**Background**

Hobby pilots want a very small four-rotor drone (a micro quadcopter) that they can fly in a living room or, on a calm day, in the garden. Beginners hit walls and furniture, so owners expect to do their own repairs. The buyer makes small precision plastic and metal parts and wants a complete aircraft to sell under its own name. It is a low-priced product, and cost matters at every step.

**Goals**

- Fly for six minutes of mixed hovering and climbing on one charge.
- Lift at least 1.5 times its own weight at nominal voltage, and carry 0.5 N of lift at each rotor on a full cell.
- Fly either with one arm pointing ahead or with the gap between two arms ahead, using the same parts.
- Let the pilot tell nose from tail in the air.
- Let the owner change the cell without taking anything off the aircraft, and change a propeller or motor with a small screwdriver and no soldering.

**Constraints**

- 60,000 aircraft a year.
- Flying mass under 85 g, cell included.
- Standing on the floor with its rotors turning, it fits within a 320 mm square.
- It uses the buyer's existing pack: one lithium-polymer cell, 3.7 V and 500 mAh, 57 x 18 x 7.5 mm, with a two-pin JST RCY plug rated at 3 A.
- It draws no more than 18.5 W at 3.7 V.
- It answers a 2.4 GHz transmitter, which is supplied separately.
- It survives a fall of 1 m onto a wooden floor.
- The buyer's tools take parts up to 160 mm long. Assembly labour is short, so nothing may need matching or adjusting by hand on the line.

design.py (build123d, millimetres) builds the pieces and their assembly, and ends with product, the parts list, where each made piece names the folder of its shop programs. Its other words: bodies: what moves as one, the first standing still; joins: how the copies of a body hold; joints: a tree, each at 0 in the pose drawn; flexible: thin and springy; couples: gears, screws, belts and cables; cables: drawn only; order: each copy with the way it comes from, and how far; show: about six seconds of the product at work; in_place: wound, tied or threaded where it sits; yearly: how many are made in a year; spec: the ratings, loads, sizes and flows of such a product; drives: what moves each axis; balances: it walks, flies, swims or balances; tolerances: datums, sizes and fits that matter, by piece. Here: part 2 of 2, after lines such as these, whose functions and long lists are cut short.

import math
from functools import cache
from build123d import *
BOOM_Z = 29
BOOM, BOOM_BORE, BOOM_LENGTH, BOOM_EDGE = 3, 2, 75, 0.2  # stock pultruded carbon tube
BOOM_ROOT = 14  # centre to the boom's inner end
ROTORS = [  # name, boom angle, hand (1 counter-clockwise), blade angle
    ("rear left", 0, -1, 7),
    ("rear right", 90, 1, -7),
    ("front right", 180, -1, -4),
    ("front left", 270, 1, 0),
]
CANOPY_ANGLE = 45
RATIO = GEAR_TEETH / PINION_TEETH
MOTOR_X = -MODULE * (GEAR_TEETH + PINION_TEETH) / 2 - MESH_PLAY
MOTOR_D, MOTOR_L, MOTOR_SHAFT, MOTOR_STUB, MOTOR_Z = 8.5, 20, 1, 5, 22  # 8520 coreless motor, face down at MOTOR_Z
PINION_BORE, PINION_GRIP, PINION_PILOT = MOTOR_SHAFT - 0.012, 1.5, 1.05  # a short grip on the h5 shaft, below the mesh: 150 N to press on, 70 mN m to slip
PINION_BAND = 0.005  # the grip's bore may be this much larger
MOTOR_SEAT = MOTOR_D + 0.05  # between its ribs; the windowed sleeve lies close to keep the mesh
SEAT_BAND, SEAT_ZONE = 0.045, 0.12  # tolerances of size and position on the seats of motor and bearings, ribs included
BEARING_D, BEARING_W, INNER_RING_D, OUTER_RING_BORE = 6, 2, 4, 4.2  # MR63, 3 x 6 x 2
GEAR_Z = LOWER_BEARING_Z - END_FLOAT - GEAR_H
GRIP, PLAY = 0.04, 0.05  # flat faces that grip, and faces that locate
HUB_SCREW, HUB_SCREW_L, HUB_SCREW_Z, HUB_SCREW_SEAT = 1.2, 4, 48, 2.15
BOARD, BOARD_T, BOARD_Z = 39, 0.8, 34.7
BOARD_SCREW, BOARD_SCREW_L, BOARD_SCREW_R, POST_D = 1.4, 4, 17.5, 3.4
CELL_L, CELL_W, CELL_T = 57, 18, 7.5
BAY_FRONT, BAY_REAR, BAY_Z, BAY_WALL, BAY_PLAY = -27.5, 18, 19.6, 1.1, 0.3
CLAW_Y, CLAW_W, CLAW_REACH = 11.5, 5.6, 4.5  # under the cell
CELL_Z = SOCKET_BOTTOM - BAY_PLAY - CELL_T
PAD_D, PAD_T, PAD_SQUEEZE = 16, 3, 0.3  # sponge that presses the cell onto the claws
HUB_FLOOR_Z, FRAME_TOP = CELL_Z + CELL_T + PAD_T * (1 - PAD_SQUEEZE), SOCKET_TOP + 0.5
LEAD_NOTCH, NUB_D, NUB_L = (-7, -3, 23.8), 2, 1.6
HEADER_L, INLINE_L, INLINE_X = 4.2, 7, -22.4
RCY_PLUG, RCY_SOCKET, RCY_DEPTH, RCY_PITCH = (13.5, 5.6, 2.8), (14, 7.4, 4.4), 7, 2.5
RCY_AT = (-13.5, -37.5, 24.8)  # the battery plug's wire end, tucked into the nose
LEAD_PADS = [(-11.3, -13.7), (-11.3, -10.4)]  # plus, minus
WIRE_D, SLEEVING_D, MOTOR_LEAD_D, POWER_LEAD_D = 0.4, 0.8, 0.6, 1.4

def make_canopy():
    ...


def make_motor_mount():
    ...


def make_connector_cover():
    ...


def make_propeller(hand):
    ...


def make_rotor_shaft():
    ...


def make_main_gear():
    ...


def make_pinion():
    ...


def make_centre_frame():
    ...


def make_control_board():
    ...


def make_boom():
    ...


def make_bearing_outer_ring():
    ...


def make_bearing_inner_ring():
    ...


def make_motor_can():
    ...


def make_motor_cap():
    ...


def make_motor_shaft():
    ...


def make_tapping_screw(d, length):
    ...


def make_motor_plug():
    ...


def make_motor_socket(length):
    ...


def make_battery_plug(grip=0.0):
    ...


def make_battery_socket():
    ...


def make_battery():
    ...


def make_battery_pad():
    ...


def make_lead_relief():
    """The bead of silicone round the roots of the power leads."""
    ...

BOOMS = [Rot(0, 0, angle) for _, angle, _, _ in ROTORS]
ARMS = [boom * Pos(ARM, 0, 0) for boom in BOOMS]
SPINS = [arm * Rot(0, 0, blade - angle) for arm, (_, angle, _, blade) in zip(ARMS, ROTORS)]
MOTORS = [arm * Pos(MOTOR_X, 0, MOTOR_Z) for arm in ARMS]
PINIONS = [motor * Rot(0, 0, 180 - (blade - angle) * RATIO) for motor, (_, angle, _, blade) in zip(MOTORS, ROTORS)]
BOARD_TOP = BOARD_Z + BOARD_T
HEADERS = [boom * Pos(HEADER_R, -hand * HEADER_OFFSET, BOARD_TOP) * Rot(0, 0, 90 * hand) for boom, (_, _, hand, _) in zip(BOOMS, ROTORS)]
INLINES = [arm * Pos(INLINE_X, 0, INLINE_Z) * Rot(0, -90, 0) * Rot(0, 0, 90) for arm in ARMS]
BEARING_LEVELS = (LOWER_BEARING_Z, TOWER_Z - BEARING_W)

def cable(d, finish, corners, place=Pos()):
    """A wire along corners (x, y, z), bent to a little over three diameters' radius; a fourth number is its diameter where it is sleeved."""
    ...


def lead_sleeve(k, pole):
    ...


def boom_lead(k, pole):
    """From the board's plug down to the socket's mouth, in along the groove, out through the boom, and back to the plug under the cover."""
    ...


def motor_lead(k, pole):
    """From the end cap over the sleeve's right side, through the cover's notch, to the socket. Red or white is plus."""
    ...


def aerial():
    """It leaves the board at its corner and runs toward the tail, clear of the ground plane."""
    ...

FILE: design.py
def power_leads(side):
    """One pole, plus for side 1: from the cell to its plug, and from the socket up through the nose to the board."""
    finish, (x, y, z), pad = "white plastic" if side > 0 else "black plastic", RCY_AT, LEAD_PADS[side < 0]
    y, out, end = y - side * RCY_PITCH / 2, sum(LEAD_NOTCH[:2]) / 2 + side * 0.8, x + RCY_DEPTH - RCY_PLUG[0] - RCY_SOCKET[0]
    cell_z, high = CELL_Z + CELL_T / 2, BOARD_TOP + 6.5
    return [cable(POWER_LEAD_D, finish, [(out, BAY_FRONT, cell_z), (out, y, cell_z), (x + 2, y, z), (x, y, z)]),
            cable(POWER_LEAD_D, finish, [(end, y, z), (end - 5.5, y, z), (end - 5.5, y + 7, z + 8), (-23 + side * 0.7, -23 - side * 0.7, high), (*pad, high), (*pad, BOARD_TOP)])]


if __name__ == "__main__":
    inner_ring, outer_ring = make_bearing_inner_ring(), make_bearing_outer_ring()
    can, cap, motor_shaft = make_motor_can(), make_motor_cap(), make_motor_shaft()
    hub_screw, board_screw = make_tapping_screw(HUB_SCREW, HUB_SCREW_L), make_tapping_screw(BOARD_SCREW, BOARD_SCREW_L)
    plug, header, inline = make_motor_plug(), make_motor_socket(HEADER_L), make_motor_socket(INLINE_L)
    assembly = Compound(children=[
        Pos(0, 0, 0) * make_centre_frame(),  # Centre frame-1
        *[boom * Pos(BOOM_ROOT, 0, BOOM_Z) * make_boom() for boom in BOOMS],  # Boom
        *[arm * make_motor_mount() for arm in ARMS],  # Motor mount
        *[arm * make_connector_cover() for arm in ARMS],  # Connector cover
        *[arm * Pos(0, 0, z) * outer_ring for arm in ARMS for z in BEARING_LEVELS],  # Bearing outer ring
        *[spin * Pos(0, 0, z) * inner_ring for spin in SPINS for z in BEARING_LEVELS],  # Bearing inner ring
        *[spin * Pos(0, 0, GEAR_Z) * make_rotor_shaft() for spin in SPINS],  # Rotor shaft
        *[spin * Pos(0, 0, GEAR_Z) * make_main_gear() for spin in SPINS],  # Main gear
        *[motor * can for motor in MOTORS[0::2]],  # Motor can CCW
        *[motor * can for motor in MOTORS[1::2]],  # Motor can CW
        *[motor * cap for motor in MOTORS[0::2]],  # Motor cap CCW
        *[motor * cap for motor in MOTORS[1::2]],  # Motor cap CW
        *[pinion * motor_shaft for pinion in PINIONS[0::2]],  # Motor shaft CCW
        *[pinion * motor_shaft for pinion in PINIONS[1::2]],  # Motor shaft CW
        *[pinion * Pos(0, 0, -MOTOR_STUB) * make_pinion() for pinion in PINIONS],  # Pinion
        SPINS[0] * make_propeller(-1),  # Black propeller CW-1
        SPINS[1] * make_propeller(1),  # Black propeller CCW-1
        SPINS[2] * make_propeller(-1),  # White propeller CW-1
        SPINS[3] * make_propeller(1),  # White propeller CCW-1
        *[spin * Pos(HUB_SCREW_SEAT, 0, HUB_SCREW_Z) * Rot(0, 90, 0) * hub_screw for spin in SPINS],  # Propeller screw
        Pos(0, 0, BOARD_Z) * make_control_board(),  # Control board-1
        *[boom * Pos(BOARD_SCREW_R, 0, BOARD_TOP) * board_screw for boom in BOOMS],  # Board screw
        *[place * header for place in HEADERS],  # Board socket
        *[place * Pos(0, 0, HEADER_L) * plug for place in HEADERS],  # Board plug
        *[place * inline for place in INLINES],  # Motor socket
        *[place * Pos(0, 0, INLINE_L) * plug for place in INLINES],  # Boom plug
        Pos(0, 0, BOARD_TOP) * make_lead_relief(),  # Lead relief-1
        Pos(0, 0, HUB_FLOOR_Z) * make_battery_pad(),  # Battery pad-1
        Pos(0, BAY_FRONT, CELL_Z) * make_battery(),  # Battery-1
        Pos(RCY_AT) * make_battery_plug(),  # Battery plug-1
        Pos(RCY_AT) * make_battery_socket(),  # Battery socket-1
        Rot(0, 0, CANOPY_ANGLE) * make_canopy(),  # Canopy-1
    ])

NUMBERS = range(1, len(ROTORS) + 1)
NAMES = [name for name, _, _, _ in ROTORS]
PROPELLERS = ["Black propeller CW-1", "Black propeller CCW-1", "White propeller CW-1", "White propeller CCW-1"]
UP, DOWN = [0, 0, 1], [0, 0, -1]
BLACK = {"material": "PA6", "finish": "black plastic"}
WHITE = {"material": "PA6", "finish": "white plastic"}
FILLED = {"material": "PA6-GF30", "finish": "black plastic"}
MOTOR = "coreless motor 8.5 x 20, shaft 1 h5, 3.7 V, 39000 rpm, 0.78 ohm"
SENSES = {  # seen from above, where the leads are; each motor turns against its rotor
    "CW": (f"{MOTOR}, clockwise from the lead end, red plus and blue minus", "grey plastic"),
    "CCW": (f"{MOTOR}, counter-clockwise from the lead end, white plus and black minus", "white plastic")}
SEATS = [(0, level + BEARING_W / 2, BEARING_D + 2 * PLAY) for level in BEARING_LEVELS] + [(MOTOR_X, BOOM_Z, MOTOR_SEAT)]  # in the mount: x, z, diameter
BEARING = "ball bearing MR63, open, 3 x 6 x 2"
PLUG = {"bought": "two-pin plug, 1.25 mm pitch, 2.5 A (Molex PicoBlade 51021)", "material": "nylon", "finish": "ivory plastic", "grams": 0.04}


def every(piece):
    return [f"{piece}-{n}" for n in NUMBERS]


def outward(place):
    return [round(v, 4) for v in Plane(place).x_dir]


def motor_part(part, n):
    """The can, cap or shaft of rotor n's motor."""
    return f"Motor {part} {'CW' if ROTORS[n - 1][2] > 0 else 'CCW'}-{(n + 1) // 2}"


def drive_steps(n):
    """One mount with its bearings and motor, built on the bench."""
    motor = [{"put": [motor_part(part, n) for part in ("can", "cap", "shaft")]}, {"put": [f"Pinion-{n}"], "from": DOWN, "travel": 10}]
    return [{"group": f"motor {n}", "steps": motor},
            {"group": f"drive {n}", "steps": [
                {"put": [f"Motor mount-{n}"]},
                {"put": [f"Bearing outer ring-{2 * n - 1}", f"Bearing inner ring-{2 * n - 1}"], "from": DOWN, "travel": 30},
                {"put": [f"Bearing outer ring-{2 * n}", f"Bearing inner ring-{2 * n}"], "from": UP, "travel": 10},
                {"put": [f"@motor {n}"], "from": UP, "travel": 40}]}]


def rotor_steps(n):
    """The propeller is screwed to its shaft on the bench; the shaft slides in until the hub stands on the upper bearing, and the gear goes on from below."""
    return [{"group": f"rotor {n}", "steps": [
                {"put": [f"Rotor shaft-{n}"]},
                {"put": [PROPELLERS[n - 1]], "from": UP, "travel": 15},
                {"put": [f"Propeller screw-{n}"], "from": outward(SPINS[n - 1]), "travel": 8}]},
            {"put": [f"@rotor {n}"], "from": UP, "travel": 45},
            {"put": [f"Main gear-{n}"], "from": DOWN, "travel": 30}]


def throttle(turns, seconds):
    return {"move": {f"{name} rotor": 360 * count for name, count in zip(NAMES, turns)}, "seconds": seconds, "steady": True}


product = {
    "name": "Micro quadcopter with four geared rotors",
    "yearly": 60000,
    "pieces": {
        "Centre frame": {"folder": "centre_frame", **BLACK},
        "Motor mount": {"folder": "motor_mount", **FILLED},
        "Connector cover": {"folder": "connector_cover", **FILLED},
        "Rotor shaft": {"folder": "rotor_shaft", "material": "aluminium 7075-T6", "finish": "black anodised"},
        "Main gear": {"folder": "main_gear", "material": "acetal (POM)", "finish": "white plastic"},
        "Pinion": {"folder": "pinion", "material": "brass C360", "finish": "brass"},
        "Black propeller CW": {"folder": "propeller_cw", **BLACK},
        "Black propeller CCW": {"folder": "propeller_ccw", **BLACK},
        "White propeller CW": {"folder": "propeller_cw", **WHITE},
        "White propeller CCW": {"folder": "propeller_ccw", **WHITE},
        "Canopy": {"folder": "canopy", "material": "PC", "finish": "silver paint", "flexible": True},
        "Control board": {"folder": "control_board", "material": "FR4", "finish": "green plastic"},
        "Boom": {"bought": f"pultruded carbon fibre square tube {BOOM} x {BOOM}, bore {BOOM_BORE}, cut to {BOOM_LENGTH}", "material": "carbon fibre", "finish": "black plastic", "grams": 0.68},
        "Bearing outer ring": {"bought": BEARING, "material": "bearing steel", "finish": "steel", "grams": 0.14},
        "Bearing inner ring": {"bought": BEARING, "material": "bearing steel", "finish": "steel", "grams": 0.06},
        **{f"Motor {part} {sense}": {"bought": motor, "material": material, "finish": finish, "grams": grams} for sense, (motor, colour) in SENSES.items() for part, material, finish, grams in (
            ("can", "steel, nickel plated", "nickel", 4.7), ("cap", "nylon", colour, 0.15), ("shaft", "stainless steel", "steel", 0.15))},
        "Propeller screw": {"bought": f"TAPPING {HUB_SCREW}x{HUB_SCREW_L}", "finish": "blackened steel"},
        "Board screw": {"bought": f"TAPPING {BOARD_SCREW}x{BOARD_SCREW_L}"},
        "Board socket": {"bought": "two-pin board socket, 1.25 mm pitch, 2.5 A (Molex PicoBlade 53047)", "material": "nylon", "finish": "ivory plastic", "grams": 0.07},
        "Motor socket": {"bought": "two-pin wire socket, 1.25 mm pitch, 2.5 A (Molex PicoBlade 51047)", "material": "nylon", "finish": "ivory plastic", "grams": 0.09},
        "Board plug": PLUG,
        "Boom plug": PLUG,
        "Battery": {"bought": "lithium polymer pack 1S, 3.7 V, 500 mAh, 25 C, 57 x 18 x 7.5", "material": "foil pouch, lithium polymer", "finish": "silver foil", "grams": 14},
        "Battery pad": {"bought": f"self-adhesive EPDM sponge disc {PAD_D} x {PAD_T}", "material": "foam", "finish": "black rubber", "grams": 0.08},
        "Lead relief": {"bought": "neutral-cure silicone adhesive, one bead", "material": "silicone", "finish": "white plastic", "grams": 0.05},
        "Battery plug": {"bought": "two-pin battery plug JST RCY, 2.5 mm pitch", "material": "nylon", "finish": "red plastic", "grams": 0.3},
        "Battery socket": {"bought": "two-pin battery socket JST RCY, 2.5 mm pitch", "material": "nylon", "finish": "red plastic", "grams": 0.4},
    },
    "bodies": {
        "frame": ["Centre frame-1"],
        **{f"{name} rotor": [propeller, f"Rotor shaft-{n}", f"Main gear-{n}", f"Propeller screw-{n}", f"Bearing inner ring-{2 * n - 1}", f"Bearing inner ring-{2 * n}"]
           for n, name, propeller in zip(NUMBERS, NAMES, PROPELLERS)},
        **{f"{name} motor": [motor_part("shaft", n), f"Pinion-{n}"] for n, name in zip(NUMBERS, NAMES)},
    },
    "joins": [["Battery pad-1", "Centre frame-1", "glue"], ["Battery-1", "Centre frame-1", "rests"], ["Lead relief-1", "Control board-1", "glue"],
              ["Battery plug-1", "Battery socket-1", "press"]] + [join for n in NUMBERS for join in (
        [f"Boom-{n}", "Centre frame-1", "press"], [f"Boom-{n}", f"Motor mount-{n}", "press"], [motor_part("can", n), f"Motor mount-{n}", "press"],
        [f"Bearing outer ring-{2 * n - 1}", f"Motor mount-{n}", "press"], [f"Bearing outer ring-{2 * n}", f"Motor mount-{n}", "press"],
        [f"Main gear-{n}", f"Rotor shaft-{n}", "press"], [f"Pinion-{n}", motor_part("shaft", n), "press"],
        [f"Connector cover-{n}", f"Motor mount-{n}", "snap"], ["Canopy-1", f"Boom-{n}", "snap"],
        [f"Board socket-{n}", "Control board-1", "solder"], [f"Board plug-{n}", f"Board socket-{n}", "press"], [f"Boom plug-{n}", f"Motor socket-{n}", "press"])],
    "joints": [{"name": f"{name} {part}", "type": "hinge", "on": "frame", "moves": f"{name} {part}", "at": [round(v, 3) for v in place.position], "axis": [0, 0, hand]}
               for (name, _, hand, _), arm, motor in zip(ROTORS, ARMS, MOTORS) for part, place in (("rotor", arm * Pos(0, 0, BOOM_Z)), ("motor", motor))],
    "couples": [{"follows": f"{name} motor", "drive": f"{name} rotor", "ratio": -RATIO, "between": [f"Pinion-{n}", f"Main gear-{n}"]} for n, name in zip(NUMBERS, NAMES)],
    # 0.87 mN m an ampere, less 0.15 A idle, through 5.82 to 1 at 90 %: 4 mN m at 1.05 A, 7 mN m at the controller's limit of 1.7 A
    # A propeller lifts 19 g at 3550 rpm and 2.3 mN m (hover), and 40 g at 5200 rpm and 4.8 mN m (full throttle at 3.7 V)
    "drives": [{"joint": f"{name} rotor", "by": [motor_part("can", n), motor_part("shaft", n)], "rated": 0.004, "peak": 0.007, "speed": 31200, "brake": False}
               for n, name in zip(NUMBERS, NAMES)],
    "balances": True,
    "tolerances": {
        # The broached grip alone carries the motor's torque
        "Pinion": {"features": [{"at": [0, 0, PINION_GRIP / 2], "d": PINION_BORE, "size": [0, PINION_BAND], "ra": 0.4}]},
        # The three seats grip by their ribs and set the mesh; the datums are the lower bearing's and the motor's
        "Motor mount": {"datums": [[x, d / 2, z] for x, z, d in (SEATS[0], SEATS[-1])],
                        "features": [{"at": [x, 0, z], "d": d, "size": [-SEAT_BAND, SEAT_BAND], "position": SEAT_ZONE} for x, z, d in SEATS]}},
    # Rails: VBAT, 3.7 V from the cell through the red plug (the only switch), the white and black lead and the 7 A fuse F1: 2.6 A in hover, 4.8 A in a full-throttle climb;
    #        the red plug bears 3 A for good and the climbs for seconds, and the controller holds the sum of the four motors to 5 A.
    #        +3V0 from U4 behind the filter R1 and C2, 40 mA, for controller U1, radio U2, gyro U3 and the LED.
    # Motors 1 to 4: VBAT on pin 1 and the low-side MOSFETs Q1 to Q4 (diodes D1 to D4) on pin 2 of sockets J1 to J4, then the boom leads and the motor leads.
    #        All four are wired alike: motors 1 and 3 are bought counter-clockwise, 2 and 4 clockwise. Each draws 0.65 A in hover and 1.2 A at full throttle.
    #        Blocked, its 0.78 ohm would pass 4.7 A: the controller reads shunts R12 to R15 in every pulse, holds each motor to 1.7 A and stops all after 0.3 s at that limit.
    # Sensors: gyro U3 on the controller's I2C; cell voltage by a divider; the aerial is a quarter-wave wire on the radio.
    # Stop: pulling the red plug cuts everything; the gates are pulled low when the controller lets go.
    # The pack has no protection circuit of its own: the controller cuts the motors at 3 V, and the pack is charged outside the aircraft.
    "cables": [lead(k, pole) for lead in (boom_lead, lead_sleeve, motor_lead) for k in range(len(ROTORS)) for pole in (1, -1)] + power_leads(1) + power_leads(-1) + [aerial()],
    # A boom's two wires are threaded with their crimped contacts bare, laid back along its top and drawn snug, and then clicked into the plug housings;
    # the board comes with its leads soldered. The order lists no wires
    "order": [
        {"put": ["Centre frame-1"]},
        {"put": ["Battery pad-1"], "from": DOWN, "travel": 15},
        *[{"put": [f"Boom-{n}"], "from": outward(boom), "travel": 20} for n, boom in zip(NUMBERS, BOOMS)],
        *[step for n, arm in zip(NUMBERS, ARMS) for step in (
            *drive_steps(n), {"put": [f"@drive {n}"], "from": outward(arm), "travel": 20},
            {"group": f"plugs {n}", "steps": [{"put": [f"Motor socket-{n}"]}, {"put": [f"Boom plug-{n}"], "from": [-v for v in outward(arm)], "travel": 6}]},
            {"put": [f"@plugs {n}"], "from": UP, "travel": 25})],
        {"put": every("Connector cover"), "from": UP, "travel": 35},
        {"group": "board", "steps": [{"put": ["Control board-1"]}, {"put": every("Board socket"), "from": UP, "travel": 10},
                                     {"put": ["Lead relief-1"], "in_place": "poured"}]},
        {"put": ["@board"], "from": UP, "travel": 25},
        {"put": every("Board screw"), "from": UP, "travel": 15},
        {"put": every("Board plug"), "from": UP, "travel": 10},
        {"put": ["Canopy-1"], "from": UP, "travel": 40},
        *[step for n in NUMBERS for step in rotor_steps(n)],
        {"put": ["Battery-1"], "path": [[0, CLAW_Y + CLAW_W / 2 - BAY_FRONT + 0.5, 0], [0, 0, -15]]},
        {"group": "battery plugs", "steps": [{"put": ["Battery socket-1"]}, {"put": ["Battery plug-1"], "from": [1, 0, 0], "travel": 10}]},
        {"put": ["@battery plugs"], "from": DOWN, "travel": 15},
    ],
    "show": [{"light": True, "seconds": 0.5}, throttle((1, 1, 1, 1), 1), throttle((5, 5, 5, 5), 1.5), throttle((10, 10, 8, 8), 1.5), throttle((13, 15, 11, 13), 1.5)],
    "spec": {"grams": 75, "volts": 3.7, "watts": 18.5, "run_hours": 0.1,
             "loads": [{"on": shaft, "newtons": 0.5, "way": UP} for shaft in every("Rotor shaft")]},  # each rotor's lift on a full cell
}
